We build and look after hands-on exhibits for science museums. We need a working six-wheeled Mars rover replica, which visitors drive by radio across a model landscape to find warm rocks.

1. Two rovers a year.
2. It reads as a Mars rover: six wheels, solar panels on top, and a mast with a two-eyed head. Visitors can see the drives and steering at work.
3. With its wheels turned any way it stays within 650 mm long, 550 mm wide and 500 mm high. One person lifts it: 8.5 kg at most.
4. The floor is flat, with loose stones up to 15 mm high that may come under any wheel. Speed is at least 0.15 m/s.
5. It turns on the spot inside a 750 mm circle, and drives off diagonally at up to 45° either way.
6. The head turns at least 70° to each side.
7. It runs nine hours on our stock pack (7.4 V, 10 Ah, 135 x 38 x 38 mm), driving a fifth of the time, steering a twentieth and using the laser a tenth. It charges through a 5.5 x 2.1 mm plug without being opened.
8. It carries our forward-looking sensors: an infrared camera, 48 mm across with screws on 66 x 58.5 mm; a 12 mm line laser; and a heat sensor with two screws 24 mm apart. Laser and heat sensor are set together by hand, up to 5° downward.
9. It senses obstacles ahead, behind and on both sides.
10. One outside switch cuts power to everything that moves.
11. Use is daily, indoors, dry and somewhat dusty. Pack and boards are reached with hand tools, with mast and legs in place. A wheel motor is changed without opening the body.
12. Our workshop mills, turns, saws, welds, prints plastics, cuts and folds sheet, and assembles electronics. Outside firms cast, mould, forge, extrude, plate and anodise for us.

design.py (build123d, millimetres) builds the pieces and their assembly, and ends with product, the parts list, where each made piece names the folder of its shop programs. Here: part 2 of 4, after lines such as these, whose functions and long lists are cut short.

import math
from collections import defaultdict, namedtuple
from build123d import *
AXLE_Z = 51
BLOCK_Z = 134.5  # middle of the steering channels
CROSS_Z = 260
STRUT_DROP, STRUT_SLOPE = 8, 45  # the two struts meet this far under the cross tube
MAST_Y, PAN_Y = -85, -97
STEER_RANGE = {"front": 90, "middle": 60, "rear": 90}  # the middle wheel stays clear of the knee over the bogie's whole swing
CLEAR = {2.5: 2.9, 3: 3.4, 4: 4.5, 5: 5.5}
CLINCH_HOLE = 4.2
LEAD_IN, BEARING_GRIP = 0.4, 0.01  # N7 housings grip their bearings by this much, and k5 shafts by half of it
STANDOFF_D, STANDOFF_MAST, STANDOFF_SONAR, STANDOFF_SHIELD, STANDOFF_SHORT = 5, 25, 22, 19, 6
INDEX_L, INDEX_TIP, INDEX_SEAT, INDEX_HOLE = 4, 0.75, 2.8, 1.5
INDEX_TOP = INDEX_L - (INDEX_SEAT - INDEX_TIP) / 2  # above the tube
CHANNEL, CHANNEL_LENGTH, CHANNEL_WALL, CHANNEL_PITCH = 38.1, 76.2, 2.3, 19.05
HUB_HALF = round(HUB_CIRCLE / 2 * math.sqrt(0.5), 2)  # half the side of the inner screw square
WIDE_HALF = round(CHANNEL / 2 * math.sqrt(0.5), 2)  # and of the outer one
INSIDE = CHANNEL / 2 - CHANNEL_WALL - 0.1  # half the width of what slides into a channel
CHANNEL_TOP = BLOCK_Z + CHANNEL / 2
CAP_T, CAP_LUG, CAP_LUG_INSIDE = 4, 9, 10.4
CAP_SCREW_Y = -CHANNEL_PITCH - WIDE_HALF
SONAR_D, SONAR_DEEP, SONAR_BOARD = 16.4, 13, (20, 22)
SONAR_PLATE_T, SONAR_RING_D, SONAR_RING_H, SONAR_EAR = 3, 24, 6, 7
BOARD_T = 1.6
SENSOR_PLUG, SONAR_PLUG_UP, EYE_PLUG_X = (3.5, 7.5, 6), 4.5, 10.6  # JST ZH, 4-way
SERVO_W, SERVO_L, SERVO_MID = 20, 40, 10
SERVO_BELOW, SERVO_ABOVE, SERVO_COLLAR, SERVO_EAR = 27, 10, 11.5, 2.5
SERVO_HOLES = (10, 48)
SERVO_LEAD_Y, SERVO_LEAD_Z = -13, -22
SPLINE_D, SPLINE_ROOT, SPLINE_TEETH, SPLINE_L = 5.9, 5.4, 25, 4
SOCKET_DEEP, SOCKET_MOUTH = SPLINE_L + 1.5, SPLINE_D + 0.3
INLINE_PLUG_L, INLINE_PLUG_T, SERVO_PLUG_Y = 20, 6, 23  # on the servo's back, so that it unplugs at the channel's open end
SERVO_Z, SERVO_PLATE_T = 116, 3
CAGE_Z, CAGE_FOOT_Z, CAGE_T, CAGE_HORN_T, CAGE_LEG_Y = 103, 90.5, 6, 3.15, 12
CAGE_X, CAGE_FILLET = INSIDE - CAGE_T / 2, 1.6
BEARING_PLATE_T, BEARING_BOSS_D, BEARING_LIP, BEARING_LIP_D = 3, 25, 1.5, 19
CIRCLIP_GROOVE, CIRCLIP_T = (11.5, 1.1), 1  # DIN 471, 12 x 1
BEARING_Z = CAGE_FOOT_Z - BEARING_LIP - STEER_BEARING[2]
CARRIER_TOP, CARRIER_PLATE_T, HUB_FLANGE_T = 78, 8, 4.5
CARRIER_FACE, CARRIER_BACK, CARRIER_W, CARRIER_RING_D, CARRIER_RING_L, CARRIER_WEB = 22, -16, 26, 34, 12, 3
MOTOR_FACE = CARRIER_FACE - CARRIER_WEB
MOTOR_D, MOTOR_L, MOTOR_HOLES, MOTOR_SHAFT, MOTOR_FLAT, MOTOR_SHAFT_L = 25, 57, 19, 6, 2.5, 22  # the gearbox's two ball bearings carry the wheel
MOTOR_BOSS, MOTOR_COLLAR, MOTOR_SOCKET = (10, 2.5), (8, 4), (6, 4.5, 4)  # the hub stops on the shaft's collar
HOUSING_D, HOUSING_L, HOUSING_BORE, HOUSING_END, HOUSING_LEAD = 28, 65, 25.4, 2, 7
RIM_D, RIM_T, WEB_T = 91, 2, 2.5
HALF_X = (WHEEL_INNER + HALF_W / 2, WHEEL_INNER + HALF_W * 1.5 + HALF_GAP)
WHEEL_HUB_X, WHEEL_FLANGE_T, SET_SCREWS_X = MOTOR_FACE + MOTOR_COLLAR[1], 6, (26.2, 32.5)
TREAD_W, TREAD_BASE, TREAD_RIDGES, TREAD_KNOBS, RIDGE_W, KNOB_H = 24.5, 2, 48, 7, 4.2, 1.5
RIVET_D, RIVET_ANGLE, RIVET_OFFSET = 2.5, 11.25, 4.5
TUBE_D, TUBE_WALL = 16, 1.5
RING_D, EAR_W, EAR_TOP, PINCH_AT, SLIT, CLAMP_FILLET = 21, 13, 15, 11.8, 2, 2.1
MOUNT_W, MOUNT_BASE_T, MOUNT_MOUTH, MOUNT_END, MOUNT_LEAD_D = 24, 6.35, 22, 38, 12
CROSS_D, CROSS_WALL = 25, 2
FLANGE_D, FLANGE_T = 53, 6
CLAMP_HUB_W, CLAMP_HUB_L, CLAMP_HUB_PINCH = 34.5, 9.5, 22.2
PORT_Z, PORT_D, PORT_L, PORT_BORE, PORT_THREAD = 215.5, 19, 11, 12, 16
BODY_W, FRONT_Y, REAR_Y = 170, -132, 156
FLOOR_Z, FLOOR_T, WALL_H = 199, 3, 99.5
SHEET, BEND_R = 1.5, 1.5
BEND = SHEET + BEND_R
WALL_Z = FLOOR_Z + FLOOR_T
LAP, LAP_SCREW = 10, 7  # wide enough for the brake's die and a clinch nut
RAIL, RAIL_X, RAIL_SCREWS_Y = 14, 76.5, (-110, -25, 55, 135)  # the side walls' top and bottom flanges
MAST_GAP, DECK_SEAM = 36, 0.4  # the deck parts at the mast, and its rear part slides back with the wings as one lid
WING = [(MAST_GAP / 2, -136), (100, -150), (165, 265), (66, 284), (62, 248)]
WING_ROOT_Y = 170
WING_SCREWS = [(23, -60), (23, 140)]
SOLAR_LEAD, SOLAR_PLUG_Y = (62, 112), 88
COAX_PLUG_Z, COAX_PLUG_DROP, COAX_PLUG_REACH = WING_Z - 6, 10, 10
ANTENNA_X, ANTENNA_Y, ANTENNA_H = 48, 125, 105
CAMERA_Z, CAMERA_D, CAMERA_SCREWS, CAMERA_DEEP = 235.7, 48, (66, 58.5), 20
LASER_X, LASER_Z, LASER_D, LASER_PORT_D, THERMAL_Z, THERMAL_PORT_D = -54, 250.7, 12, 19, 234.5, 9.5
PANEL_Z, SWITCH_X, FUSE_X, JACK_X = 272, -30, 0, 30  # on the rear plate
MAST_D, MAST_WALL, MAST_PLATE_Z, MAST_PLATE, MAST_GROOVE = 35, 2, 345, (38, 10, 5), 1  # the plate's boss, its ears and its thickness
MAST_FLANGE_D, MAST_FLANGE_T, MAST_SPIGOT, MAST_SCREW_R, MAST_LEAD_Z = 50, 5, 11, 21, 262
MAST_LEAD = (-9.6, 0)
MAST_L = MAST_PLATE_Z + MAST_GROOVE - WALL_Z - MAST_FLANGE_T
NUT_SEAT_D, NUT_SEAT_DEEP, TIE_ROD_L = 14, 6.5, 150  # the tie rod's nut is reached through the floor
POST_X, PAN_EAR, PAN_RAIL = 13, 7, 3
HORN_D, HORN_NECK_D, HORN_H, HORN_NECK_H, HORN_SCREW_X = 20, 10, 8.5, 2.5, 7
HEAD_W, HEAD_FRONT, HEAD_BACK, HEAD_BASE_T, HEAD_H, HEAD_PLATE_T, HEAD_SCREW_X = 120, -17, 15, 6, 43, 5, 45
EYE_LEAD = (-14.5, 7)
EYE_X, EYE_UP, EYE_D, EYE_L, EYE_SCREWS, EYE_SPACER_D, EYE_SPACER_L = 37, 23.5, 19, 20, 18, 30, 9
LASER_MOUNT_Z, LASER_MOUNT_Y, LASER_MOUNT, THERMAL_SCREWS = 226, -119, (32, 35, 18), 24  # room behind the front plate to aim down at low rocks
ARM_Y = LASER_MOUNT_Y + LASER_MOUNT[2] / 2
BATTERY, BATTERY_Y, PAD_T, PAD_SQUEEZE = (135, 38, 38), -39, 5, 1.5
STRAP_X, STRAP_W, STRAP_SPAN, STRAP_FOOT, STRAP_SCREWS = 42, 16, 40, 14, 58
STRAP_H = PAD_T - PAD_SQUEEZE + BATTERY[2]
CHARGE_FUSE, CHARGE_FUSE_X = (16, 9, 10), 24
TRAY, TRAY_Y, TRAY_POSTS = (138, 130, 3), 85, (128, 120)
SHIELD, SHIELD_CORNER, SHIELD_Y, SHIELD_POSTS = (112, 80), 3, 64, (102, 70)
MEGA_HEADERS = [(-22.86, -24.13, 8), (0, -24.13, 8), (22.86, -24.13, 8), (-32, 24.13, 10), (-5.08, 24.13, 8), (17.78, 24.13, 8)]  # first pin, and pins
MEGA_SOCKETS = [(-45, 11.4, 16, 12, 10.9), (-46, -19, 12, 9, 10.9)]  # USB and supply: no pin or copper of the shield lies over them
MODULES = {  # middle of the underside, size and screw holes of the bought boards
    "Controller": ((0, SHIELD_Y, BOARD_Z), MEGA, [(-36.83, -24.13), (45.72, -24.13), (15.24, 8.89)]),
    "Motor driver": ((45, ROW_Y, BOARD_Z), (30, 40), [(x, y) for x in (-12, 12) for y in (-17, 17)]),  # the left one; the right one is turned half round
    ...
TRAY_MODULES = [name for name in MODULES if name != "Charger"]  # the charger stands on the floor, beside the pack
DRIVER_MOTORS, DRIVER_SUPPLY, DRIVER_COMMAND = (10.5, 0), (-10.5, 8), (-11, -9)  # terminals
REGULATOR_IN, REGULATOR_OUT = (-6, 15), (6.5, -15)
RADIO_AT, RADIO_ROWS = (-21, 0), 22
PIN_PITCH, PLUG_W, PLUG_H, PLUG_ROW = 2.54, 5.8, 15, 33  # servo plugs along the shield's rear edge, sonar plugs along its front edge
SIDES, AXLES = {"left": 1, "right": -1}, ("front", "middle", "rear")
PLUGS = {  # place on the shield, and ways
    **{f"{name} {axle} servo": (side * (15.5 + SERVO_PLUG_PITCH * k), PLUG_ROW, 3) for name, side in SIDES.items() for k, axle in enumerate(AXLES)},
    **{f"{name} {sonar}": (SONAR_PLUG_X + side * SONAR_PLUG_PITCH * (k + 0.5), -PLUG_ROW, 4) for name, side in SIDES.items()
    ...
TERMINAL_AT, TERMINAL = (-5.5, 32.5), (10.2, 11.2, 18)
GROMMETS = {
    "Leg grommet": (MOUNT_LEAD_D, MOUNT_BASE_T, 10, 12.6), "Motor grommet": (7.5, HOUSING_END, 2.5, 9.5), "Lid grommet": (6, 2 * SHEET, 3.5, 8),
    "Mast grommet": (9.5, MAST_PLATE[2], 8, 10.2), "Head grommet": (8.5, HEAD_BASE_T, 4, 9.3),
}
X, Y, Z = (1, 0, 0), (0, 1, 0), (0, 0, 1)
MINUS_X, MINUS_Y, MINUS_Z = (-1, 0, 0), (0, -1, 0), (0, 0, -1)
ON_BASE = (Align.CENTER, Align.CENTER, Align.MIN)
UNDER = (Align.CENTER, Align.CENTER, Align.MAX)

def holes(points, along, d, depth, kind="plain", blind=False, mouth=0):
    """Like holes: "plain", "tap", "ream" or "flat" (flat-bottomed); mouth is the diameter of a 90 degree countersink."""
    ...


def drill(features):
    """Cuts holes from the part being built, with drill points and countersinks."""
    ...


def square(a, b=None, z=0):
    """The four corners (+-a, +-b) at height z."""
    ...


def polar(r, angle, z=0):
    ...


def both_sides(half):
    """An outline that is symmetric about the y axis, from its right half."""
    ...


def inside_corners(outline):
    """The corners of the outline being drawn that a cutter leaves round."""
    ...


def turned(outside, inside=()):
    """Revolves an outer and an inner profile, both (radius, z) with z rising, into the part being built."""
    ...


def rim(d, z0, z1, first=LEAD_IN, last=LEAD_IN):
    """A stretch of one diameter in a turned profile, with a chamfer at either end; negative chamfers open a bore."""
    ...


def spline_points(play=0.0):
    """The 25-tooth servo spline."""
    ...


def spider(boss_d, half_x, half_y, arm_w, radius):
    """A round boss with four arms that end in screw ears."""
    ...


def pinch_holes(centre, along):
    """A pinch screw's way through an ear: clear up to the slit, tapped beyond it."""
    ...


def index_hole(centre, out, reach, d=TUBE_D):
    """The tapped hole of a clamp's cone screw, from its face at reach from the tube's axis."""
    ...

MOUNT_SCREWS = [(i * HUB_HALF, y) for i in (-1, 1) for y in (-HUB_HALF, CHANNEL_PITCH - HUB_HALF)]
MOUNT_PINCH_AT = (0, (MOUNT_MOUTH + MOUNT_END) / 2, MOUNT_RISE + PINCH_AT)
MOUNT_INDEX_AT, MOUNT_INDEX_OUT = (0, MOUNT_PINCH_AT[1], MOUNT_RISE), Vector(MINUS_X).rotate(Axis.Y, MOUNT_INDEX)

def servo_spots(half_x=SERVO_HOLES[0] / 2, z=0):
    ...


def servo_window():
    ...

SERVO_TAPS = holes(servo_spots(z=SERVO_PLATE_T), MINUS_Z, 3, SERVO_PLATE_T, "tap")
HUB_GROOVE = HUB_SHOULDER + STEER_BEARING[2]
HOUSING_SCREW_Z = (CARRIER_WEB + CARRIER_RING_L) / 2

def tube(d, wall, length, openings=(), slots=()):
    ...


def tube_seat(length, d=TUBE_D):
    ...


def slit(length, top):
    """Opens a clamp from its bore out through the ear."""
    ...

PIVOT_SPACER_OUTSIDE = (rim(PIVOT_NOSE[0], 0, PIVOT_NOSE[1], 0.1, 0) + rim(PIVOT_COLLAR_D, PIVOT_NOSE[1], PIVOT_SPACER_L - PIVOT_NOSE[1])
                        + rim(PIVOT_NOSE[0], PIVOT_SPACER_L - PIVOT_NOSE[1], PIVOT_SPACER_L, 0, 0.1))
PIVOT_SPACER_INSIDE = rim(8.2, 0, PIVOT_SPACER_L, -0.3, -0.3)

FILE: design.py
def make_pivot_spacer():
    with BuildPart() as spacer:
        turned(PIVOT_SPACER_OUTSIDE, PIVOT_SPACER_INSIDE)
    return spacer.part


def clamp_hub_profile():
    with BuildSketch() as outline:
        RectangleRounded(CLAMP_HUB_W, CLAMP_HUB_W, CLAMP_HUB_W / 2 - WIDE_HALF)
        Rectangle(EAR_W, CLAMP_HUB_PINCH + 3, align=(Align.CENTER, Align.MIN))
        fillet(inside_corners(outline), CLAMP_FILLET)
    return outline.sketch


CLAMP_HUB_TAPS = holes(square(WIDE_HALF, z=CLAMP_HUB_L), MINUS_Z, 3, CLAMP_HUB_L, "tap")
CLAMP_HUB_HOLES = pinch_holes((0, CLAMP_HUB_PINCH, CLAMP_HUB_L / 2), MINUS_X) + index_hole((0, 0, CLAMP_HUB_L / 2), MINUS_X, CLAMP_HUB_W / 2, CROSS_D)


def make_clamping_hub():
    with BuildPart() as hub:
        extrude(clamp_hub_profile(), CLAMP_HUB_L)
        drill(tube_seat(CLAMP_HUB_L, CROSS_D) + CLAMP_HUB_TAPS + CLAMP_HUB_HOLES)
        slit(CLAMP_HUB_L, CLAMP_HUB_PINCH + 3)
    return hub.part


FLANGE_OUTSIDE, FLANGE_INSIDE = rim(FLANGE_D, 0, FLANGE_T, last=0.8), rim(CROSS_D + 0.1, 0, FLANGE_T, -LEAD_IN, -LEAD_IN)
FLANGE_HOLES = holes([polar(CHANNEL / 2, a, FLANGE_T) for a in range(0, 360, 45)], MINUS_Z, CLEAR[3], FLANGE_T)  # every other one takes a screw


def make_rocker_flange():
    with BuildPart() as flange:
        turned(FLANGE_OUTSIDE, FLANGE_INSIDE)
        drill(FLANGE_HOLES)
    return flange.part


PORT_SHANK, PORT_RELIEF = 6.5, (PORT_THREAD - 1.4, 2)
PORT_OUTSIDE = rim(PORT_THREAD, -PORT_SHANK, -PORT_RELIEF[1], 0.6, 0) + rim(PORT_RELIEF[0], -PORT_RELIEF[1], 0, 0, 0) + rim(PORT_D, 0, PORT_L, last=0.8)
PORT_INSIDE = rim(PORT_BORE, -PORT_SHANK, PORT_L, -0.6, -1.5)


def make_cable_port():
    with BuildPart() as port:
        turned(PORT_OUTSIDE, PORT_INSIDE)  # the bush for a leg's leads, flared at both ends; M16 x 1 behind the head
    return port.part


# ---------------------------------------------------------------- body

# Each wall is drawn from its own corner lap, with z pointing into the body; the lap lies over the next wall.
WALLS = {
    "front": Plane((BODY_W / 2 + SHEET, FRONT_Y, WALL_Z), MINUS_X, Y),
    "right": Plane((-BODY_W / 2, FRONT_Y - SHEET, WALL_Z), Y, X),
    "rear": Plane((-BODY_W / 2 - SHEET, REAR_Y, WALL_Z), X, MINUS_Y),
    "left": Plane((BODY_W / 2, REAR_Y + SHEET, WALL_Z), MINUS_Y, MINUS_X),
}
RAIL_START = BEND + 2.5  # clears the clinch nut of the next wall
CAMERA_SPOTS = [(x, CAMERA_Z + z) for x, z, _ in square(CAMERA_SCREWS[0] / 2, CAMERA_SCREWS[1] / 2)]
WALL_OPENINGS = {  # across, height, diameter
    "front": [(0, CAMERA_Z, CAMERA_D + 1), (LASER_X, LASER_Z, LASER_PORT_D), (LASER_X, THERMAL_Z, THERMAL_PORT_D)] + [(x, z, CLEAR[3]) for x, z in CAMERA_SPOTS],
    "rear": [(SWITCH_X, PANEL_Z, 12.2), (FUSE_X, PANEL_Z, 12.2), (JACK_X, PANEL_Z, 8.2)],
    **{side: [(0, CROSS_Z, CROSS_D + 0.4), (0, PORT_Z, PORT_THREAD + 0.2)] + [(y, CROSS_Z + z, CLEAR[3]) for y, z, _ in square(WIDE_HALF)] for side in SIDES},
}


def wall_span(name):
    return SHEET + (REAR_Y - FRONT_Y if name in SIDES else BODY_W)


def on_wall(name, across, height):
    """A place given by the rover's x or y and z, in the wall's own coordinates."""
    spot = WALLS[name].to_local_coords(Vector(0, across, height) if name in SIDES else Vector(across, 0, height))
    return (round(spot.X, 3), round(spot.Y, 3))


def wall_face(name):
    """The flat part of a wall between its bends."""
    edge = BEND if name in SIDES else 0.2
    with BuildSketch() as face:
        with Locations((BEND, edge)):
            Rectangle(wall_span(name) - 2 * BEND - 0.2, WALL_H - 2 * edge, align=Align.MIN)
        for across, height, d in WALL_OPENINGS[name]:
            with Locations(on_wall(name, across, height)):
                Circle(d / 2, mode=Mode.SUBTRACT)
    return face.sketch


def clinch_holes(name):
    """The hole for the next wall's lap screw, then those in a side wall's flanges."""
    found = holes([(wall_span(name) - LAP_SCREW, WALL_H / 2, 0)], Z, CLINCH_HOLE, SHEET)
    if name in SIDES:
        for y, along in ((0, Y), (WALL_H, MINUS_Y)):
            found += holes([(on_wall(name, at, 0)[0], y, BODY_W / 2 - RAIL_X) for at in RAIL_SCREWS_Y], along, CLINCH_HOLE, SHEET)
    return found


def wall_holes(name):
    return holes([(0, WALL_H / 2, LAP_SCREW)], X, CLEAR[2.5], SHEET) + clinch_holes(name)


def fold(leg):
    """The section of a square bend and its flange, with the outer corner at the origin and the flange along y."""
    with BuildSketch() as section:
        with BuildLine():
            CenterArc((BEND, BEND), BEND, 180, 90)
            CenterArc((BEND, BEND), BEND_R, 180, 90)
            Line((BEND, 0), (BEND, SHEET))
            Polyline((SHEET, BEND), (SHEET, leg), (0, leg), (0, BEND))
        make_face()
    return section.sketch


def body_wall(name):
    face = wall_face(name)
    box = face.bounding_box()
    with BuildPart() as wall:
        extrude(face, SHEET)
        extrude(Plane((0, box.min.Y, 0), X, MINUS_Y) * fold(LAP), box.size.Y, dir=Y)
        if name in SIDES:
            extrude(Plane((RAIL_START, 0, 0), Y, X) * fold(RAIL), box.max.X - RAIL_START, dir=X)
            extrude(Plane((RAIL_START, WALL_H, 0), MINUS_Y, MINUS_X) * fold(RAIL), box.max.X - RAIL_START, dir=X)
        drill(wall_holes(name))
    return wall.part


def make_front_plate():
    return body_wall("front")


def make_rear_plate():
    return body_wall("rear")


def make_left_wall():
    return body_wall("left")


def make_right_wall():
    return body_wall("right")


def flat_plate(outline, thickness, features=()):
    with BuildPart() as plate:
        extrude(outline, thickness)
        drill(features)
    return plate.part


def pierce(spots, d):
    """Round openings in the sketch being drawn."""
    with Locations(*[tuple(spot[:2]) for spot in spots]):
        Circle(d / 2, mode=Mode.SUBTRACT)


def mirrored(spots):
    return [(i * x, y) for x, y in spots for i in (-1, 1)]


RAIL_SPOTS = [(RAIL_X, y) for y in RAIL_SCREWS_Y]
MAST_SPOTS = [polar(MAST_SCREW_R, a)[:2] for a in (90, 210, 330)]
STRAP_SPOTS = mirrored([(STRAP_X, BATTERY_Y + j * STRAP_SCREWS / 2) for j in (-1, 1)])
TRAY_SPOTS = [(x, TRAY_Y + y) for x, y, _ in square(TRAY_POSTS[0] / 2, TRAY_POSTS[1] / 2)]
SHIELD_SPOTS = [(x, y) for x, y, _ in square(SHIELD_POSTS[0] / 2, SHIELD_POSTS[1] / 2)]
MODULE_SPOTS = {name: [(at[0] + x, at[1] + y) for x, y in spots] for name, (at, _, spots) in MODULES.items()}
RIGHT_DRIVER_SPOTS = [(-x, y) for x, y in MODULE_SPOTS["Motor driver"]]


def body_plan():
    with BuildSketch() as plan:
        with Locations((0, (FRONT_Y + REAR_Y) / 2)):
            RectangleRounded(BODY_W, REAR_Y - FRONT_Y, 1.5)
        pierce(mirrored(RAIL_SPOTS), CLEAR[3])
    return plan.sketch


def floor_outline():
    with BuildSketch() as outline:
        add(body_plan())
        pierce([(x, MAST_Y + y) for x, y in MAST_SPOTS] + STRAP_SPOTS, CLEAR[3])
        pierce([(0, MAST_Y)], NUT_SEAT_D)
        pierce([(LASER_X, ARM_Y)], CLEAR[4])
    return outline.sketch


FLOOR_HOLES = holes([(x, y, FLOOR_T) for x, y in TRAY_SPOTS + MODULE_SPOTS["Charger"]], MINUS_Z, 3, FLOOR_T, "tap")


def make_floor_plate():
    return flat_plate(floor_outline(), FLOOR_T, FLOOR_HOLES)


def deck_outline(way=1):
    """The deck behind the mast (1), or in front of it (-1)."""
    with BuildSketch() as outline:
        add(body_plan())
        pierce([(0, MAST_Y)], MAST_GAP)
        pierce(mirrored([(ANTENNA_X, ANTENNA_Y)]), 6.5)  # antenna bulkheads
        pierce(mirrored([SOLAR_LEAD]), GROMMETS["Lid grommet"][0])
        with Locations((0, MAST_Y + way * DECK_SEAM / 2)):
            Rectangle(2 * BODY_W, REAR_Y - FRONT_Y, align=(Align.CENTER, Align.MIN if way > 0 else Align.MAX), mode=Mode.INTERSECT)
    return outline.sketch


DECK_HOLES = holes([(x, y, SHEET) for x, y in mirrored(WING_SCREWS)], MINUS_Z, CLINCH_HOLE, SHEET)


def make_front_deck():
    return flat_plate(deck_outline(-1), SHEET)


def make_deck():
    return flat_plate(deck_outline(), SHEET, DECK_HOLES)


def wing_outline():
    with BuildSketch() as outline:
        Polygon(*WING, (WING[0][0], WING_ROOT_Y), align=None)
        fillet(outline.vertices(), 2)
        pierce(RAIL_SPOTS + WING_SCREWS, CLEAR[3])
        pierce([(ANTENNA_X, ANTENNA_Y)], 12)
        pierce([SOLAR_LEAD], GROMMETS["Lid grommet"][0])
    return outline.sketch


def make_wing():
    return flat_plate(wing_outline(), SHEET)


def tray_outline():
    with BuildSketch() as outline:
        with Locations((0, TRAY_Y)):
            RectangleRounded(TRAY[0], TRAY[1], 4)
        with Locations((-18, SHIELD_Y + 5), (42, SHIELD_Y + 5)):
            RectangleRounded(36, 42, 5, mode=Mode.SUBTRACT)  # air windows
        pierce(TRAY_SPOTS, CLEAR[3])
    return outline.sketch


TRAY_TAPS = [(x, SHIELD_Y + y) for x, y in SHIELD_SPOTS] + [spot for name in TRAY_MODULES for spot in MODULE_SPOTS[name]] + RIGHT_DRIVER_SPOTS
TRAY_HOLES = holes([(*spot, TRAY[2]) for spot in TRAY_TAPS], MINUS_Z, 3, TRAY[2], "tap")


def make_electronics_plate():
    return flat_plate(tray_outline(), TRAY[2], TRAY_HOLES)


def shield_outline():
    with BuildSketch() as outline:
        RectangleRounded(*SHIELD, SHIELD_CORNER)
        pierce(SHIELD_SPOTS, 3.2)
    return outline.sketch


def make_shield():
    return flat_plate(shield_outline(), BOARD_T)


def pad_outline():
    with BuildSketch() as outline:
        RectangleRounded(BATTERY[0] - 4, BATTERY[1] - 2, 3)
    return outline.sketch


def make_battery_pad():
    return flat_plate(pad_outline(), PAD_T)


STRAP_HOLES = holes([(i * STRAP_SCREWS / 2, 0, 0) for i in (-1, 1)], Z, CLINCH_HOLE, SHEET)


def make_battery_strap():
    leg = STRAP_SPAN / 2
    with BuildPart() as strap:
        with BuildSketch(Plane.XZ) as section:
            Polygon(*both_sides([(leg, STRAP_H), (leg, 0), (leg + STRAP_FOOT, 0), (leg + STRAP_FOOT, SHEET), (leg + SHEET, SHEET),
                                 (leg + SHEET, STRAP_H + SHEET)]), align=None)
            for radius, corners in ((BEND_R, [(leg, STRAP_H), (leg + SHEET, SHEET)]), (BEND, [(leg, 0), (leg + SHEET, STRAP_H + SHEET)])):
                fillet([v for v in section.vertices() if any(math.dist((abs(v.X), v.Y), corner) < 0.01 for corner in corners)], radius)
        extrude(amount=STRAP_W / 2, both=True)
        drill(STRAP_HOLES)
    return strap.part


def laser_mount_outline():
    w, h, _ = LASER_MOUNT
    with BuildSketch() as outline:
        Polygon(*both_sides([(w / 2, 0), (w / 2, h - 7), (w / 2 - 7, h)]), align=None)
    return outline.sketch


LASER_UP, THERMAL_UP = LASER_Z - LASER_MOUNT_Z, THERMAL_Z - LASER_MOUNT_Z
LASER_MOUNT_FACE_HOLES = (holes([(0, LASER_UP, 0)], MINUS_Z, LASER_D, LASER_MOUNT[2], "ream", mouth=LASER_D + 2 * LEAD_IN)
                          + holes([(i * THERMAL_SCREWS / 2, THERMAL_UP, 0) for i in (-1, 1)], MINUS_Z, 2.5, 6, "tap", blind=True))
LASER_MOUNT_SIDE_HOLES = (holes([(LASER_MOUNT[0] / 2, LASER_UP, -LASER_MOUNT[2] / 2)], MINUS_X, 3, 11, "tap")
                          + holes([(0, 0, -LASER_MOUNT[2] / 2)], Y, 4, 8, "tap", blind=True))


def make_laser_mount():
    return flat_plate(laser_mount_outline(), -LASER_MOUNT[2], LASER_MOUNT_FACE_HOLES + LASER_MOUNT_SIDE_HOLES)


# ---------------------------------------------------------------- mast and head

MAST_FLANGE_OUTSIDE = rim(MAST_FLANGE_D, 0, MAST_FLANGE_T) + rim(MAST_D - 2 * MAST_WALL - 0.3, MAST_FLANGE_T, MAST_FLANGE_T + MAST_SPIGOT, 0, 1)
MAST_FLANGE_INSIDE = rim(NUT_SEAT_D, 0, NUT_SEAT_DEEP, 0, 0) + rim(CLEAR[5], NUT_SEAT_DEEP, MAST_FLANGE_T + MAST_SPIGOT, 0, -2)  # the cone leads the rod in
MAST_FLANGE_HOLES = holes([(x, y, 0) for x, y in MAST_SPOTS], Z, 3, MAST_FLANGE_T, "tap")


def make_mast_flange():
    with BuildPart() as flange:
        turned(MAST_FLANGE_OUTSIDE, MAST_FLANGE_INSIDE)
        drill(MAST_FLANGE_HOLES)
    return flange.part


MAST_TUBE_HOLES = holes([(0, MAST_D / 2, MAST_LEAD_Z - WALL_Z - MAST_FLANGE_T)], MINUS_Y, 14, 6)


def make_mast_tube():
    return tube(MAST_D, MAST_WALL, MAST_L, MAST_TUBE_HOLES)


def mast_plate_outline():
    boss_d, ear_d, _ = MAST_PLATE
    with BuildSketch() as outline:
        Circle(boss_d / 2)
        with Locations((0, PAN_Y - MAST_Y + SERVO_MID)):
            Rectangle(2 * POST_X, SERVO_HOLES[1] + ear_d / 2)
            with GridLocations(2 * POST_X, SERVO_HOLES[1], 2, 2):
                Circle(ear_d / 2)
        fillet(inside_corners(outline), 2.1)
    return outline.sketch


def mast_groove():
    with BuildSketch() as groove:
        Circle(MAST_D / 2 + 0.1)
        Circle(MAST_D / 2 - MAST_WALL - 0.3, mode=Mode.SUBTRACT)
    return groove.sketch


MAST_PLATE_HOLES = (holes([(0, 0, MAST_PLATE[2])], MINUS_Z, 5, MAST_PLATE[2], "tap")
                    + holes([(*MAST_LEAD, MAST_PLATE[2])], MINUS_Z, GROMMETS["Mast grommet"][0], MAST_PLATE[2])
                    + holes([(x, y + PAN_Y - MAST_Y, MAST_PLATE[2]) for x, y, _ in servo_spots(POST_X)], MINUS_Z, 3, MAST_PLATE[2], "tap"))


def make_mast_plate():
    with BuildPart() as plate:
        extrude(mast_plate_outline(), MAST_PLATE[2])
        extrude(mast_groove(), MAST_GROOVE, mode=Mode.SUBTRACT)
        drill(MAST_PLATE_HOLES)
    return plate.part


def pan_plate_outline():
    with BuildSketch() as outline:
        with Locations((0, SERVO_MID)):
            Rectangle(SERVO_W + 0.6 + 2 * PAN_RAIL, SERVO_HOLES[1])
            with GridLocations(0, SERVO_HOLES[1], 1, 2):
                RectangleRounded(2 * POST_X + PAN_EAR, PAN_EAR + 1, PAN_EAR / 2 - 0.5)
        add(servo_window(), mode=Mode.SUBTRACT)
    return outline.sketch


PAN_PLATE_HOLES = SERVO_TAPS + holes(servo_spots(POST_X, SERVO_PLATE_T), MINUS_Z, CLEAR[3], SERVO_PLATE_T)


def make_pan_plate():
    return flat_plate(pan_plate_outline(), SERVO_PLATE_T, PAN_PLATE_HOLES)


HORN_OUTSIDE = rim(HORN_NECK_D, 0, HORN_NECK_H, last=0) + rim(HORN_D, HORN_NECK_H, HORN_H)
HORN_INSIDE = rim(SPLINE_ROOT, 0, SOCKET_DEEP, (SPLINE_ROOT - SOCKET_MOUTH) / 2, 0) + rim(CLEAR[3], SOCKET_DEEP, HORN_H, 0, 0)
HORN_HOLES = (holes([(i * HORN_SCREW_X, 0, HORN_H) for i in (-1, 1)], MINUS_Z, 3, HORN_H - HORN_NECK_H, "tap")
              + holes([(0, -HORN_D / 2, (HORN_H + HORN_NECK_H) / 2)], Y, 3.4, 4, blind=True))  # a pin here holds the horn while its screw is tightened


def make_horn():
    with BuildPart() as horn:
        turned(HORN_OUTSIDE, HORN_INSIDE)
        with BuildSketch():
            Polygon(*spline_points(0.02), align=None)
        extrude(amount=SPLINE_L + 0.3, mode=Mode.SUBTRACT)
        drill(HORN_HOLES)
    return horn.part


def head_base_outline():
    with BuildSketch() as outline:
        with Locations((0, (HEAD_FRONT + HEAD_BACK) / 2)):
            Rectangle(HEAD_W, HEAD_BACK - HEAD_FRONT)
        fillet(outline.vertices().group_by(Axis.Y)[0], 1.5)
    return outline.sketch


HEAD_BASE_HOLES = (holes([(i * HORN_SCREW_X, 0, HEAD_BASE_T) for i in (-1, 0, 1)], MINUS_Z, CLEAR[3], HEAD_BASE_T)
                   + holes([(*EYE_LEAD, HEAD_BASE_T)], MINUS_Z, GROMMETS["Head grommet"][0], HEAD_BASE_T))
HEAD_BASE_EDGE_HOLES = holes([(i * HEAD_SCREW_X, HEAD_BACK, HEAD_BASE_T / 2) for i in (-1, 1)], MINUS_Y, 3, 8, "tap", blind=True)


def make_head_base():
    return flat_plate(head_base_outline(), HEAD_BASE_T, HEAD_BASE_HOLES + HEAD_BASE_EDGE_HOLES)


def head_plate_outline():
    with BuildSketch() as outline:
        Rectangle(HEAD_W, HEAD_H, align=(Align.CENTER, Align.MIN))
        fillet(outline.vertices().group_by(Axis.Y)[-1], 1.5)
    return outline.sketch


HEAD_PLATE_HOLES = (holes([(i * HEAD_SCREW_X, HEAD_BASE_T / 2, HEAD_PLATE_T) for i in (-1, 1)], MINUS_Z, CLEAR[3], HEAD_PLATE_T)
                    + holes([(i * EYE_X + x, EYE_UP + y, z) for i in (-1, 1) for x, y, z in square(EYE_SCREWS / 2, z=HEAD_PLATE_T)], MINUS_Z, 2.5, HEAD_PLATE_T, "tap"))


def make_head_plate():
    return flat_plate(head_plate_outline(), HEAD_PLATE_T, HEAD_PLATE_HOLES)


EYE_SPACER_OUTSIDE, EYE_SPACER_INSIDE = rim(EYE_SPACER_D, 0, EYE_SPACER_L, 0.3, 0.3), rim(18, 0, EYE_SPACER_L, 0, 0)
EYE_SPACER_HOLES = holes(square(EYE_SCREWS / 2, z=EYE_SPACER_L), MINUS_Z, 2.7, EYE_SPACER_L)


def make_eye_spacer():
    with BuildPart() as spacer:
        turned(EYE_SPACER_OUTSIDE, EYE_SPACER_INSIDE)
        drill(EYE_SPACER_HOLES)
    return spacer.part


# ---------------------------------------------------------------- bought parts

def make_screw(kind, d, length):
    """A screw with a hexagon socket: "button" ISO 7380, "cap" ISO 4762, "sunk" ISO 10642, "set" ISO 4026 or "cone" ISO 4027."""
    r, tip = d / 2, 0.12 * d
    if kind == "cone":
        kind, tip = "set", (d - INDEX_TIP) / 2
    wide, high = {"button": (0.95 * d, 0.55 * d), "cap": (0.75 * d + 0.5 - 0.125 * (d == 2.5), d), "sunk": (1.12 * d, 0), "set": (r, 0)}[kind]
    head = {"button": [(r, 0), (wide, 0), (wide, 0.15 * high), (0.8 * wide, 0.65 * high), (0.45 * wide, high)],
            "cap": [(r, 0), (wide, 0), (wide, 0.9 * high), (0.9 * wide, high)], "sunk": [(r, r - wide), (wide, 0)], "set": [(r, 0)]}[kind]
    with BuildPart() as screw:
        turned([(r - tip, -length), (r, tip - length)] + head)
        with BuildSketch(Plane.XY.offset(high)):
            RegularPolygon({"cap": 0.4, "set": 0.25}.get(kind, 0.32) * d, 6, major_radius=False)
        extrude(amount=-0.35 * d, mode=Mode.SUBTRACT)
    return screw.part


def make_nut(d, flats, high, collar=0):
    with BuildPart() as nut:
        with BuildSketch():
            RegularPolygon(flats / 2, 6, major_radius=False)
        extrude(amount=high)
        if collar:
            Cylinder(0.47 * flats, high + collar, align=ON_BASE)
        Hole(d / 2)
    return nut.part


def make_clinch_nut(d):
    with BuildPart() as nut:
        turned(rim(CLINCH_HOLE, -0.9, 0, 0, 0) + rim(6.3, 0, 1.5, 0, 0), rim(d, -0.9, 1.5, 0, 0))
    return nut.part


def make_circlip():
    r = CIRCLIP_GROOVE[0] / 2 - 0.1  # it springs shut on the bottom of its groove
    with BuildPart() as clip:
        with BuildSketch():
            with Locations((0, -0.4)):
                Circle(r + 1.5)
            with Locations((-2, r + 1.2), (2, r + 1.2)):
                Circle(1.7)
                Circle(0.85, mode=Mode.SUBTRACT)
            Circle(r, mode=Mode.SUBTRACT)
            Rectangle(1, 2 * r, align=(Align.CENTER, Align.MIN), mode=Mode.SUBTRACT)
        extrude(amount=CIRCLIP_T)
    return clip.part


def make_grommet(name):
    """Its flange lies on z = 0, and its lip catches behind the wall."""
    hole, wall, bore, lip = GROMMETS[name]
    end, mouth = -wall - 1.2, -0.07 * bore
    with BuildPart() as grommet:
        turned([(hole / 2 - 0.1, end), (lip / 2, -wall), *rim(hole, -wall, 0, 0, 0), *rim(hole + 2, 0, 0.6, 0, 0.2)], rim(bore, end, 0.6, 0, mouth))
    return grommet.part


def make_cable_tie():
    with BuildPart() as tie:
        turned(rim(PORT_BORE + 2.2, 0, 2.5, 0, 0), rim(PORT_BORE, 0, 2.5, 0, 0))
        with Locations((0, PORT_BORE / 2 + 0.5, 0)):
            Box(4.5, 3.5, 4, align=(Align.CENTER, Align.MIN, Align.MIN))
    return tie.part


def make_ring(bore, outside, width):
    with BuildPart() as ring:
        Cylinder(outside / 2, width, align=ON_BASE)
        Hole(bore / 2)
    return ring.part


def make_outer_ring(inner_d, outside, width, flange=None):
    """A bearing's outer ring with its shields; a flange lies at z = 0."""
    shield = [(inner_d / 2 + 0.1, 0.3), (inner_d / 2 + 0.1, width - 0.3)]
    land = outside / 2 - 1.2
    with BuildPart() as ring:
        turned(rim(flange[0], 0, flange[1], 0, 0) + rim(outside, flange[1], width, 0, 0.2) if flange else rim(outside, 0, width, 0.3, 0.3),
               [(land, 0), (land, 0.3), *shield, (land, width - 0.3), (land, width)])
    return ring.part


def make_pin(d, z0, z1):
    with BuildPart() as pin:
        turned(rim(d, z0, z1, 0.1 * d, 0.1 * d))
    return pin.part


RIVET_GRIP = RIM_T + TREAD_BASE + 0.1


def make_rivet():
    with BuildPart() as rivet:
        turned([(0.8, -RIVET_GRIP - 1.5), (2.2, -RIVET_GRIP), *rim(RIVET_D, -RIVET_GRIP, 0, 0, 0), (2.2, 0), (1.8, 0.9), (0.8, 1.5)])
    return rivet.part


STUDS = {STANDOFF_MAST: 6, STANDOFF_SONAR: 6, STANDOFF_SHIELD: 4, STANDOFF_SHORT: 4}


def make_standoff(length):
    with BuildPart() as standoff:
        turned(rim(3, -STUDS[length], 0, 0.3, 0) + rim(STANDOFF_D + 0.6 * (length == STANDOFF_SHORT), 0, length, 0, 0.2))
        drill(holes([(0, 0, length)], MINUS_Z, 3, min(length - 0.8, 8)))
    return standoff.part


def make_tread():
    """A strip of rough-top belting as it lies on the rim, with its seam at +x."""
    base, step, knob = RIM_D / 2 + TREAD_BASE, 360 / TREAD_RIDGES, TREAD_W / TREAD_KNOBS
    crest = [(AXLE_Z - KNOB_H * low, -TREAD_W / 2 + knob * (k + at)) for k in range(TREAD_KNOBS) for at, low in ((0, 1), (0.2, 0), (0.8, 0))]
    with BuildPart() as ridge:
        with BuildSketch(Plane.XZ):
            Polygon((base - 0.5, -TREAD_W / 2), *crest, (AXLE_Z - KNOB_H, TREAD_W / 2), (base - 0.5, TREAD_W / 2), align=None)
        extrude(amount=RIDGE_W / 2, both=True)
    with BuildPart() as tread:
        with BuildSketch():
            Circle(base)
            Circle(RIM_D / 2, mode=Mode.SUBTRACT)
            Rectangle(RIM_D, 1.2, align=(Align.MIN, Align.CENTER), mode=Mode.SUBTRACT)
        extrude(amount=TREAD_W / 2, both=True)
        with PolarLocations(0, TREAD_RIDGES, step / 2):
            add(ridge.part)
        drill([h for a in (-RIVET_ANGLE, RIVET_ANGLE) for d, deep in ((5, AXLE_Z - base), (RIVET_D + 0.1, AXLE_Z - base + 3))
               for h in holes([polar(AXLE_Z + 1, a, RIVET_OFFSET)], polar(-1, a), d, deep + 1)])
    return tread.part


def make_servo_case():
    with BuildPart() as case:
        with BuildSketch(Plane.XY.offset(-SERVO_BELOW)):
            with Locations((0, SERVO_MID)):
                RectangleRounded(SERVO_W, SERVO_L, 1.5)
        extrude(amount=SERVO_BELOW + SERVO_ABOVE - 3)
        with BuildSketch(*[Plane.XY.offset(-19 + 2.4 * k) for k in range(6)]):  # cooling fins of the middle case
            with Locations((0, SERVO_MID)):
                Rectangle(SERVO_W + 1, SERVO_L + 1)
                Rectangle(SERVO_W - 2.4, SERVO_L - 2.4, mode=Mode.SUBTRACT)
        extrude(amount=1.2, mode=Mode.SUBTRACT)
        with BuildSketch():
            with Locations((0, SERVO_MID)):
                RectangleRounded(SERVO_W - 2, SERVO_HOLES[1] + 6, 1.5)
                with GridLocations(SERVO_HOLES[0], SERVO_HOLES[1] + 4, 2, 2):
                    Rectangle(2, 4, mode=Mode.SUBTRACT)  # the screw holes are open to the ends
        extrude(amount=SERVO_EAR)
        with BuildSketch(Plane((0, SERVO_MID, SERVO_EAR), Y, X)):
            Trapezoid(SERVO_HOLES[1] + 6, 2.5, 20, align=(Align.CENTER, Align.MIN))  # a rib on each ear
        extrude(amount=0.6, both=True)
        with BuildSketch():
            with Locations((0, SERVO_MID - 1.5)):
                SlotOverall(SERVO_L - 4, SERVO_W - 1, rotation=90)
        extrude(amount=SERVO_ABOVE)
        Cylinder(6.5, SERVO_COLLAR - 0.5, align=ON_BASE)
        Cylinder(8, SERVO_ABOVE + 0.5, align=ON_BASE)
        with Locations((0, SERVO_LEAD_Y + 1.5, SERVO_LEAD_Z)):
            Box(3.8, 5, 3)
        drill(holes(servo_spots(), Z, CLEAR[3], SERVO_EAR) + holes([(0, 0, SERVO_COLLAR)], MINUS_Z, 8.1, 7.1))
    return case.part

def make_servo_output():
    with BuildPart() as output:
        with Locations((0, 0, SERVO_COLLAR)):
            Cylinder(4, 7, align=UNDER)
        with BuildSketch(Plane.XY.offset(SERVO_COLLAR)):
            Polygon(*spline_points(), align=None)
        extrude(amount=SPLINE_L)
        drill(holes([(0, 0, SERVO_COLLAR + SPLINE_L)], MINUS_Z, 3, 8))
    return output.part


def make_gearmotor():
    with BuildPart() as motor:
        turned(rim(7, -MOTOR_L - 2, -MOTOR_L, 0.3, 0) + rim(MOTOR_D - 0.6, -MOTOR_L, -25, last=0) + rim(MOTOR_D, -25, 0, 0, 0.3) + rim(MOTOR_BOSS[0], 0, MOTOR_BOSS[1], 0, 0.2))
        with Locations((0, HOUSING_LEAD, -MOTOR_L)):
            Box(*MOTOR_SOCKET, align=UNDER)  # keyed socket with its plug
        drill(holes([(i * MOTOR_HOLES / 2, 0, 0) for i in (-1, 1)], MINUS_Z, 3, 6.5) + holes([(0, 0, MOTOR_BOSS[1])], MINUS_Z, MOTOR_SHAFT + 0.04, 14.6))
    return motor.part


def make_gearmotor_shaft():
    with BuildPart() as shaft:
        turned(rim(MOTOR_SHAFT - 0.02, -12, MOTOR_BOSS[1] + 0.1, 0, 0) + rim(MOTOR_COLLAR[0], MOTOR_BOSS[1] + 0.1, MOTOR_COLLAR[1], 0, 0)
               + rim(MOTOR_SHAFT - 0.02, MOTOR_COLLAR[1], MOTOR_SHAFT_L, 0))
        with Locations((0, MOTOR_FLAT, MOTOR_COLLAR[1] + 1)):
            Box(MOTOR_SHAFT, MOTOR_SHAFT, MOTOR_SHAFT_L, align=(Align.CENTER, Align.MIN, Align.MIN), mode=Mode.SUBTRACT)
    return shaft.part


def make_sonar():
    with BuildPart() as sonar:
        Cylinder(SONAR_D / 2, SONAR_DEEP, align=UNDER)
        Cylinder(SONAR_D / 2 - 1.5, 1.5, align=UNDER, mode=Mode.SUBTRACT)
        with Locations((0, 0, -SONAR_DEEP)):
            Box(*SONAR_BOARD, BOARD_T, align=UNDER)
        with Locations((0, -4, -SONAR_DEEP - BOARD_T)):
            Cylinder(4, 8, align=UNDER)  # supply filter
    return sonar.part


def make_eye():
    with BuildPart() as eye:
        with BuildSketch():
            RectangleRounded(EYE_SCREWS + 6, EYE_SCREWS + 6, 3)
            pierce(square(EYE_SCREWS / 2), CLEAR[2.5])
        extrude(amount=BOARD_T)
        turned(rim(EYE_D - 3, 0, 9, 0, 0) + rim(EYE_D, 9, EYE_L, 0.6, 0.6), [(0, 0), (0, EYE_L - 4), (4, EYE_L - 4), (EYE_D / 2 - 1.5, EYE_L)])
    return eye.part


def make_camera():
    with BuildPart() as camera:
        turned(rim(CAMERA_D, -CAMERA_DEEP, 2.5, 2, 0.5))
        extrude(spider(CAMERA_D + 4, CAMERA_SCREWS[0] / 2, CAMERA_SCREWS[1] / 2, 8, 3), -4)
        with Locations((0, 0, 2.5)):
            with PolarLocations(21, 20):
                Cone(2.3, 1.2, 2.5, align=ON_BASE)  # infrared emitters
            with PolarLocations(15, 14):
                Cone(2.3, 1.2, 2.5, align=ON_BASE)
            Cylinder(9, 3, align=ON_BASE)
        drill(holes([(0, 0, 5.5)], MINUS_Z, 9, 3, mouth=14) + holes(square(CAMERA_SCREWS[0] / 2, CAMERA_SCREWS[1] / 2), MINUS_Z, 3, 4))
    return camera.part


LASER_BACK, LASER_FRONT = -24, 19


def make_laser():
    with BuildPart() as laser:
        turned(rim(LASER_D - 0.04, LASER_BACK, 7, last=0) + rim(LASER_D + 2, 7, 11, 0.3, 0.3) + rim(LASER_D - 0.5, 11, LASER_FRONT, 0, 0.8))
        drill(holes([(0, 0, LASER_FRONT)], MINUS_Z, 5, 2))
    return laser.part


def make_thermopile():
    with BuildPart() as sensor:
        with BuildSketch():
            RectangleRounded(31, 17, 1)
            pierce(mirrored([(THERMAL_SCREWS / 2, 0)]), CLEAR[2.5])
        extrude(amount=BOARD_T)
        Cylinder(4.5, 8, align=ON_BASE)
    return sensor.part


AIM_H = LASER_MOUNT_Z - WALL_Z


def make_aiming_arm():
    with BuildPart() as arm:
        turned(rim(22, 0, 13, last=3) + rim(7, 13, AIM_H - 4, 0, 0) + rim(16, AIM_H - 4, AIM_H) + rim(4, AIM_H, AIM_H + 6, 0))
        with Locations((0, 0, 12)):
            Sphere(6.5)
        with Locations(Plane((0, 9, 6), z_dir=Y)):
            Cylinder(4, 8, align=ON_BASE)  # locking knob
        drill(holes([(0, 0, 0)], Z, 4, 8))
    return arm.part


ANTENNA_THREAD = 11


def make_antenna():
    with BuildPart() as antenna:
        turned(rim(6, -ANTENNA_THREAD, 0, last=0) + rim(10, 0, 12, 0, 0.5) + rim(9, 12, 30, 0, 0) + rim(7.5, ANTENNA_H - 8, ANTENNA_H, 0, 1.2))
    return antenna.part


def make_coax_plug():
    with BuildPart() as plug:
        with BuildSketch():
            RegularPolygon(4, 6, major_radius=False)
        extrude(amount=-7)
        with Locations((0, 0, -COAX_PLUG_DROP)):
            Box(6, 6, 6)
        with Locations(Plane((0, 0, -COAX_PLUG_DROP), z_dir=MINUS_Y)):
            Cylinder(1.6, COAX_PLUG_REACH, align=ON_BASE)
        drill(holes([(0, 0, 0)], MINUS_Z, 6, 6))
    return plug.part


def make_panel(size):
    with BuildPart() as panel:
        Box(*size, 0.6, align=ON_BASE)
    return panel.part


def make_battery():
    with BuildPart() as battery:
        with BuildSketch(Plane.YZ):
            with Locations((0, BATTERY[2] / 2)):
                RectangleRounded(BATTERY[1], BATTERY[2], 9)
        extrude(amount=BATTERY[0] / 2, both=True)
    return battery.part


def make_module(name, blocks):
    """A bought board with its larger parts as (x, y, length, width, height)."""
    _, size, spots = MODULES[name]
    with BuildPart() as module:
        with BuildSketch():
            RectangleRounded(*size, 1)
            pierce(spots, 3.2)
        extrude(amount=BOARD_T)
        for x, y, length, width, height in blocks:
            with Locations((x, y, BOARD_T)):
                Box(length, width, height, align=ON_BASE)
    return module.part


def make_controller():
    sockets = [(x + (pins - 1) * PIN_PITCH / 2, y, pins * PIN_PITCH, 2.5, 8.5) for x, y, pins in MEGA_HEADERS]
    with BuildPart() as controller:
        add(make_module("Controller", sockets + MEGA_SOCKETS + [(2, 0, 14, 14, 1.2), (44.5, 2.5, 5, 45.7, 8.5)]))
        with Locations(*[(x + k * PIN_PITCH, y, BOARD_T + 8.5) for x, y, pins in MEGA_HEADERS for k in range(pins)]):
            Box(1, 1, 7, align=UNDER, mode=Mode.SUBTRACT)
    return controller.part


def make_motor_driver():
    return make_module("Motor driver", [(*DRIVER_MOTORS, 8, 22, 10), (*DRIVER_SUPPLY, 8, 11, 10), (*DRIVER_COMMAND, PLUG_W, 8, 10), (0, 0, 8, 26, 2)])


def make_servo_regulator():
    return make_module("Servo regulator", [(0, 0, 13, 13, 7), (*REGULATOR_IN, 11, 8, 10), (*REGULATOR_OUT, 11, 8, 10)])


def make_camera_regulator():
    return make_module("Camera regulator", [(0, 3, 7, 7, 5), (-4, -6, 10, 5, 6), (7.5, 4, 5, 10, 6)])


def make_charger():
    return make_module("Charger", [(0, 0, 10, 10, 6), (4, 16, 12, 7, 10), (-4, -16, 12, 7, 10)])


def make_radio():
    with BuildPart() as radio:
        with GridLocations(RADIO_ROWS, 0, 2, 1):
            Box(2.2, 20, 6, align=ON_BASE)
        with BuildSketch(Plane.XY.offset(6)):
            Polygon(*both_sides([(12.2, -13), (12.2, 13), (5, 19)]), align=None)
        extrude(amount=1)
        with Locations((0, 0, 7)):
            Box(17, 20, 2.5, align=ON_BASE)
    return radio.part


def make_plug(ways):
    """A keyed header with its crimp housing plugged on."""
    with BuildPart() as plug:
        Box(PLUG_W, ways * PIN_PITCH, 3.2, align=ON_BASE)
        Box(PLUG_W - 1.4, ways * PIN_PITCH + 0.4, PLUG_H, align=ON_BASE)
        with Locations((PLUG_W / 2 - 0.5, 0, 0)):
            Box(1, (ways - 1) * PIN_PITCH, 11.7, align=ON_BASE)  # locking ramp
    return plug.part


def make_sensor_plug():
    """A small keyed header with its crimp housing plugged in."""
    w, length, high = SENSOR_PLUG
    with BuildPart() as plug:
        Box(w, length, high - 1.5, align=ON_BASE)
        Box(w - 0.6, length - 0.6, high, align=ON_BASE)
    return plug.part


def make_inline_plug(ways):
    """A keyed socket with its plug in it, hanging from z = 0."""
    with BuildPart() as plug:
        Box(ways * PIN_PITCH, INLINE_PLUG_L / 2, INLINE_PLUG_T, align=(Align.CENTER, Align.MAX, Align.MAX))
        with Locations((0, 0, -INLINE_PLUG_T / 2)):
            Box(ways * PIN_PITCH - 0.4, INLINE_PLUG_L, INLINE_PLUG_T - 1.6)
    return plug.part


def make_charge_fuse():
    with BuildPart() as holder:
        with BuildSketch():
            RectangleRounded(*CHARGE_FUSE[:2], 2)
        extrude(amount=CHARGE_FUSE[2])
    return holder.part


def make_terminal():
    with BuildPart() as terminal:
        Box(*TERMINAL, align=ON_BASE)
        drill(holes([(i * PIN_PITCH, 0, TERMINAL[2]) for i in (-1, 1)], MINUS_Z, 3.8, 3))
    return terminal.part


def make_switch():
    with BuildPart() as switch:
        Box(16, 28, 18, align=UNDER)
        turned(rim(12, 0, 11, 0) + rim(4, 11, 13, 0, 0) + rim(6, 24, 28, 0, 1.5))
        with GridLocations(0, 20, 1, 2), Locations((0, 0, -18)):
            Box(6.3, 0.8, 8, align=UNDER)
    return switch.part


def make_fuse_holder():
    with BuildPart() as holder:
        turned(rim(4, -32, -26, 0, 0) + rim(10, -26, -11, last=0) + rim(12, -11, 0, last=0) + rim(15, 0, 3, 0) + rim(12, 3, 11, 0, 1))
    return holder.part


def make_jack():
    with BuildPart() as jack:
        turned(rim(6.5, -13, -8, 0, 0) + rim(8, -8, 0, 0, 0) + rim(10, 0, 2, 0, 0.2))
        drill(holes([(0, 0, 2)], MINUS_Z, 5.7, 9))
    return jack.part


# ---------------------------------------------------------------- where the copies go, and in which order

PLACES, BODIES, JOINS, ORDER = defaultdict(list), defaultdict(list, body=[]), [], []
JOINTS, DRIVES, STOPS, WHEELS, FRAMES = [], [], [], [], {}


def seat(at, z_dir=Z, up=None):
    """A place with its z axis along z_dir and, where that matters, its y axis along up."""
    across = Vector(up).cross(Vector(z_dir)) if up else None
    return Location(Plane(origin=at, x_dir=across, z_dir=z_dir))


class Fixture:
    """Places copies on one body, in one frame, and notes each as a step of a sub-assembly."""

    def __init__(self, body, steps, frame=Location()):
        self.body, self.steps, self.frame = body, steps, frame

    def within(self, place, body=None):
        return Fixture(body or self.body, self.steps, self.frame * place)

    def point(self, at):
        return [round(v, 4) for v in (self.frame * Pos(at)).position]

    def way(self, direction):
        return [round(v, 6) for v in (self.frame * Pos(direction)).position - self.frame.position]

    def copy(self, piece, place):
        PLACES[piece].append(self.frame * place)
        BODIES[self.body].append(f"{piece}-{len(PLACES[piece])}")
        return BODIES[self.body][-1]

    def step(self, names, way=None, travel=60, then=()):
        """Seen from its place, a piece leaves along way, and then by any further straight moves."""
        if then:
            self.steps.append({"put": names, "path": [self.way(move) for move in (Vector(way) * travel, *then)]})
        else:
            self.steps.append({"put": names, "from": self.way(way), "travel": travel} if way else {"put": names})

    def put(self, piece, place, way=None, travel=60):
        self.step([name := self.copy(piece, place)], way, travel)
        return name

    def screws(self, piece, spots, out, travel=None, then=()):
        """Screws or standoffs that bear on the given spots and come in from out."""
        length = float(piece.rpartition("x")[2])
        self.step([self.copy(piece, seat(at, out)) for at in spots], out, travel or length + 4, then)

    def clinch(self, sheet, d, seats):
        """Self-clinching nuts, pressed into holes of the sheet from behind."""
        for hole in seats:
            nut = self.put(f"Clinch nut M{d}", seat(Vector(hole.at) + Vector(hole.along) * SHEET, hole.along), hole.along, 5)
            JOINS.append([nut, sheet, "press"])

    def pinch(self, centre, along, then=()):
        self.screws("Cap screw M3x12", [Vector(centre) - Vector(along) * EAR_W / 2], -Vector(along), then=then)

    def index(self, centre, out, d=TUBE_D):
        self.screws("Cone screw M3x4", [Vector(centre) + Vector(out) * (d / 2 + INDEX_TOP)], out, 12)

    def group(self, name, body=None):
        """A fixture in the same frame for what is built aside; mount() then puts it in."""
        aside = Fixture(body or self.body, [], self.frame)
        aside.name = name
        return aside

    def mount(self, aside, way, travel=60, then=()):
        ORDER.append({"group": aside.name, "steps": aside.steps})
        self.step(["@" + aside.name], way, travel, then)


def hinge(name, on, moves, at, axis, reach=None):
    JOINTS.append({"name": name, "type": "hinge", "on": on, "moves": moves, "at": at, "axis": axis, **({"range": reach} if reach else {})})


def servo(plate, turning, place, piece):
    """A servo screwed to its plate; turning carries its output."""
    case = plate.within(place)
    pair = [case.copy(piece + " case", Location()), turning.copy(piece + " output", place)]
    case.step(pair, Z, 45)
    case.screws("Button screw M3x6", servo_spots(z=SERVO_EAR), Z)
    return pair


SONAR_BACK = SONAR_RING_H - 1 - SONAR_DEEP - BOARD_T


def sonar(fixture, place):
    face = fixture.within(place)
    plate = face.put("Sonar plate", Location(), Z if fixture.steps else None, 20)
    sensor = face.put("Sonar", Pos(0, 0, SONAR_RING_H - 1), MINUS_Z, 40)
    plug = face.put("Sensor plug", seat((0, SONAR_PLUG_UP, SONAR_BACK), MINUS_Z, X), MINUS_Z, 15)
    JOINS.extend([[sensor, plate, "glue"], [plug, sensor, "solder"]])
    return face


def steering_cage(block, name, steer, axle):
    """Servo, cage and carrier with the gearmotor and the wheel hub."""
    cage = block.group(name + " cage")
    turning, spinning = Fixture(name + " carrier", cage.steps, steer), Fixture(name + " wheel", cage.steps, axle)
    cage.put("Servo plate", Pos(0, 0, SERVO_Z))
    pair = servo(cage, turning, seat((0, 0, SERVO_Z), MINUS_Z, Y), "Steering servo")
    DRIVES.append({"joint": name + " steering", "by": pair, "rated": 0.5, "peak": 1.3, "speed": 300})
    JOINS.append([cage.put("Servo plug", seat((0, SERVO_PLUG_Y, SERVO_Z + SERVO_BELOW), MINUS_Z, Y), Z, 15), pair[0], "glue"])  # its socket is taped on
    for i in (-1, 1):
        cage.put("Cage side", seat((i * INSIDE, 0, CAGE_Z), (-i, 0, 0), Z), (i, 0, 0), 20)
    cage.screws("Button screw M3x8", [(i * CAGE_X, 0, SERVO_Z + SERVO_PLATE_T) for i in (-1, 1)], Z, 40)
    seated = cage.group(name + " bearing plate")
    plate = seated.put("Bearing plate", seat((0, 0, CAGE_FOOT_Z), MINUS_Z, Y))
    rings = [seated.copy("Steering bearing outer", Pos(0, 0, BEARING_Z)), turning.copy("Steering bearing inner", Pos(0, 0, BEARING_Z))]
    seated.step(rings, MINUS_Z, 15)  # pressed in with retaining compound, since the wheel hangs on it when the rover is lifted
    spindle = Fixture(turning.body, seated.steps, steer)
    shaft = spindle.put("Hub shaft", Location((0, 0, CARRIER_TOP), (0, 0, 180)), MINUS_Z, 35)
    clip = spindle.put("Circlip", Pos(0, 0, CARRIER_TOP + HUB_GROOVE), Z, 25)
    JOINS.extend([[rings[0], plate, "press"], [shaft, rings[1], "press"], [clip, shaft, "clamp"]])
    cage.mount(seated, MINUS_Z, 30)  # the spline finds the axis, and only then is the plate screwed fast
    cage.screws("Button screw M3x8", square(CAGE_X, CAGE_LEG_Y, CAGE_FOOT_Z - BEARING_PLATE_T), MINUS_Z)
    turning.put("Carrier", seat((CARRIER_FACE, 0, AXLE_Z), MINUS_X, Z), MINUS_Z, 20)
    turning.screws("Button screw M3x12", square(HUB_HALF, z=CARRIER_TOP - CARRIER_PLATE_T), MINUS_Z, 45)
    face = seat((MOTOR_FACE, 0, AXLE_Z), X, Z)
    pair = [turning.copy("Gearmotor", face), spinning.copy("Gearmotor shaft", seat((MOTOR_FACE, 0, 0), X, Z))]
    turning.step(pair, MINUS_X, 70)
    DRIVES.append({"joint": name + " wheel", "by": pair, "rated": 0.3, "peak": 1.0, "speed": 204})
    turning.screws("Countersunk screw M3x8", [(CARRIER_FACE, i * MOTOR_HOLES / 2, AXLE_Z) for i in (-1, 1)], X)
    turning.put("Motor housing", face, MINUS_X, 80)
    turning.put("Motor grommet", seat((MOTOR_FACE - HOUSING_L, 0, AXLE_Z + HOUSING_LEAD), MINUS_X), MINUS_X, 10)
    turning.screws("Button screw M3x4", [(CARRIER_FACE - HOUSING_SCREW_Z, 0, AXLE_Z - CARRIER_RING_D / 2)], MINUS_Z)
    spinning.put("Wheel hub", seat((WHEEL_HUB_X, 0, 0), X, Z), X, 25)
    spinning.screws("Set screw M3x5", [(x, 0, MOTOR_FLAT + 5) for x in SET_SCREWS_X], Z, 12)
    return cage


def twin_wheel(spinning):
    """Two treaded halves and a spacer on the wheel hub."""
    tyres = []
    for x, way in zip(HALF_X, (-1, 1)):
        half = spinning.within(seat((x, 0, 0), (way, 0, 0), (0, 0, -way))).group(f"{spinning.body} half {len(tyres) + 1}")
        wheel = half.put("Wheel half", Location())
        tyres.append(half.copy("Tread", Location()))
        half.steps.append({"put": tyres[-1:], "in_place": "wound"})
        JOINS.append([tyres[-1], wheel, "glue"])
        for a in (-RIVET_ANGLE, RIVET_ANGLE):
            half.put("Rivet", seat(polar(RIM_D / 2 + TREAD_BASE, a, RIVET_OFFSET), polar(1, a)), polar(1, a), 12)
        spinning.mount(half, X, 70)
        if way < 0:
            spinning.put("Wheel spacer", seat((x + WEB_T / 2, 0, 0), X, Z), X, 50)
    spinning.screws("Cap screw M3x35", [(HALF_X[1] + WEB_T / 2, y, z) for y, z, _ in square(HUB_HALF)], X, 50)
    return tyres


def corner(name, body, side, x, y, facing, sonars, steered, rolled):
    """A steering block with its wheel. facing is 1 if its nose points forward, and -1 if backward."""
    block = Fixture(body, [], Location((side * x, y, 0), (0, 0, 90 - 90 * facing))).group(name + " block")
    steer = Location((side * x, y, 0), (0, 0, 90 - 90 * side + steered))
    axle = steer * Location((0, 0, AXLE_Z), (rolled, 0, 0))
    out, reach = side * facing, STEER_RANGE[name.split()[1]]
    block.put("Channel", Pos(0, 0, BLOCK_Z))
    block.clamp = block.put("Tube mount", Pos(0, 0, CHANNEL_TOP), Z, 20)
    block.screws("Button screw M3x8", [(*at, CHANNEL_TOP - CHANNEL_WALL) for at in MOUNT_SCREWS], MINUS_Z, 45)
    block.put("Leg grommet", Pos(0, 0, CHANNEL_TOP + MOUNT_BASE_T), Z, 15)
    nose = block.group(name + " nose")
    nose.put("Sonar cap" if sonars else "End cap", seat((0, -CHANNEL_LENGTH / 2, BLOCK_Z), Y, Z))
    if sonars:
        sonar(nose, seat((0, -CHANNEL_LENGTH / 2 - CAP_T, BLOCK_Z), MINUS_Y, Z)).screws("Cap screw M3x8", square(WIDE_HALF, z=SONAR_PLATE_T), Z)
    block.mount(nose, MINUS_Y, 30)
    block.mount(steering_cage(block, name, steer, axle), MINUS_Z, 60)
    for i in (-1, 1):
        block.screws("Button screw M3x6", [(i * CHANNEL / 2, j * WIDE_HALF, BLOCK_Z - WIDE_HALF) for j in (-1, 1)], (i, 0, 0))
        if not (sonars and i == out):
            block.screws("Button screw M3x8", [(i * CHANNEL / 2, CAP_SCREW_Y, BLOCK_Z + j * WIDE_HALF) for j in (-1, 1)], (i, 0, 0))
    if sonars:
        flank = block.within(seat((out * CHANNEL / 2, -CHANNEL_PITCH, BLOCK_Z), (out, 0, 0), Z))
        flank.screws("Standoff M3x22", square(WIDE_HALF), Z, 12)
        looking_out = flank.group(name + " side sonar")
        sonar(looking_out, Pos(0, 0, STANDOFF_SONAR))
        flank.mount(looking_out, Z, 30)
        flank.within(Pos(0, 0, STANDOFF_SONAR)).screws("Cap screw M3x8", square(WIDE_HALF, z=SONAR_PLATE_T), Z)
    spinning = Fixture(name + " wheel", block.steps, axle)
    WHEELS.append([name + " wheel", *twin_wheel(spinning)])
    hinge(name + " steering", body, name + " carrier", block.point((0, 0, CARRIER_TOP)), [0, 0, 1], [-reach - steered, reach - steered])
    hinge(name + " wheel", name + " carrier", name + " wheel", spinning.point((HALF_X[0], 0, 0)), spinning.way((side, 0, 0)))
    FRAMES[name] = (block, Fixture(name + " carrier", [], steer), out, sonars)
    return block


def hang(leg, block, tube_name):
    """Slides a steering block onto the end of a tube and closes its clamp."""
    on_block = Fixture(leg.body, leg.steps, block.frame)
    on_block.mount(block, MINUS_Y, 40)
    mount = on_block.within(Pos(0, 0, CHANNEL_TOP))
    mount.index(MOUNT_INDEX_AT, MOUNT_INDEX_OUT)
    mount.pinch(MOUNT_PINCH_AT, MINUS_X)
    JOINS.append([block.clamp, tube_name, "clamp"])


POSE = {
    "left": [(-7, -33.75), (-3, -11.25), (-4, 63.75)],
    "right": [(-7, 18.75), (-6, -26.25), (-4, 48.75)],
}


def down_strut(way):
    """The direction down the front (-1) or rear (1) strut, and the one square to it, upward."""
    c, s, _ = polar(1, STRUT_SLOPE)
    return Vector(0, way * c, -s), Vector(0, way * s, c)
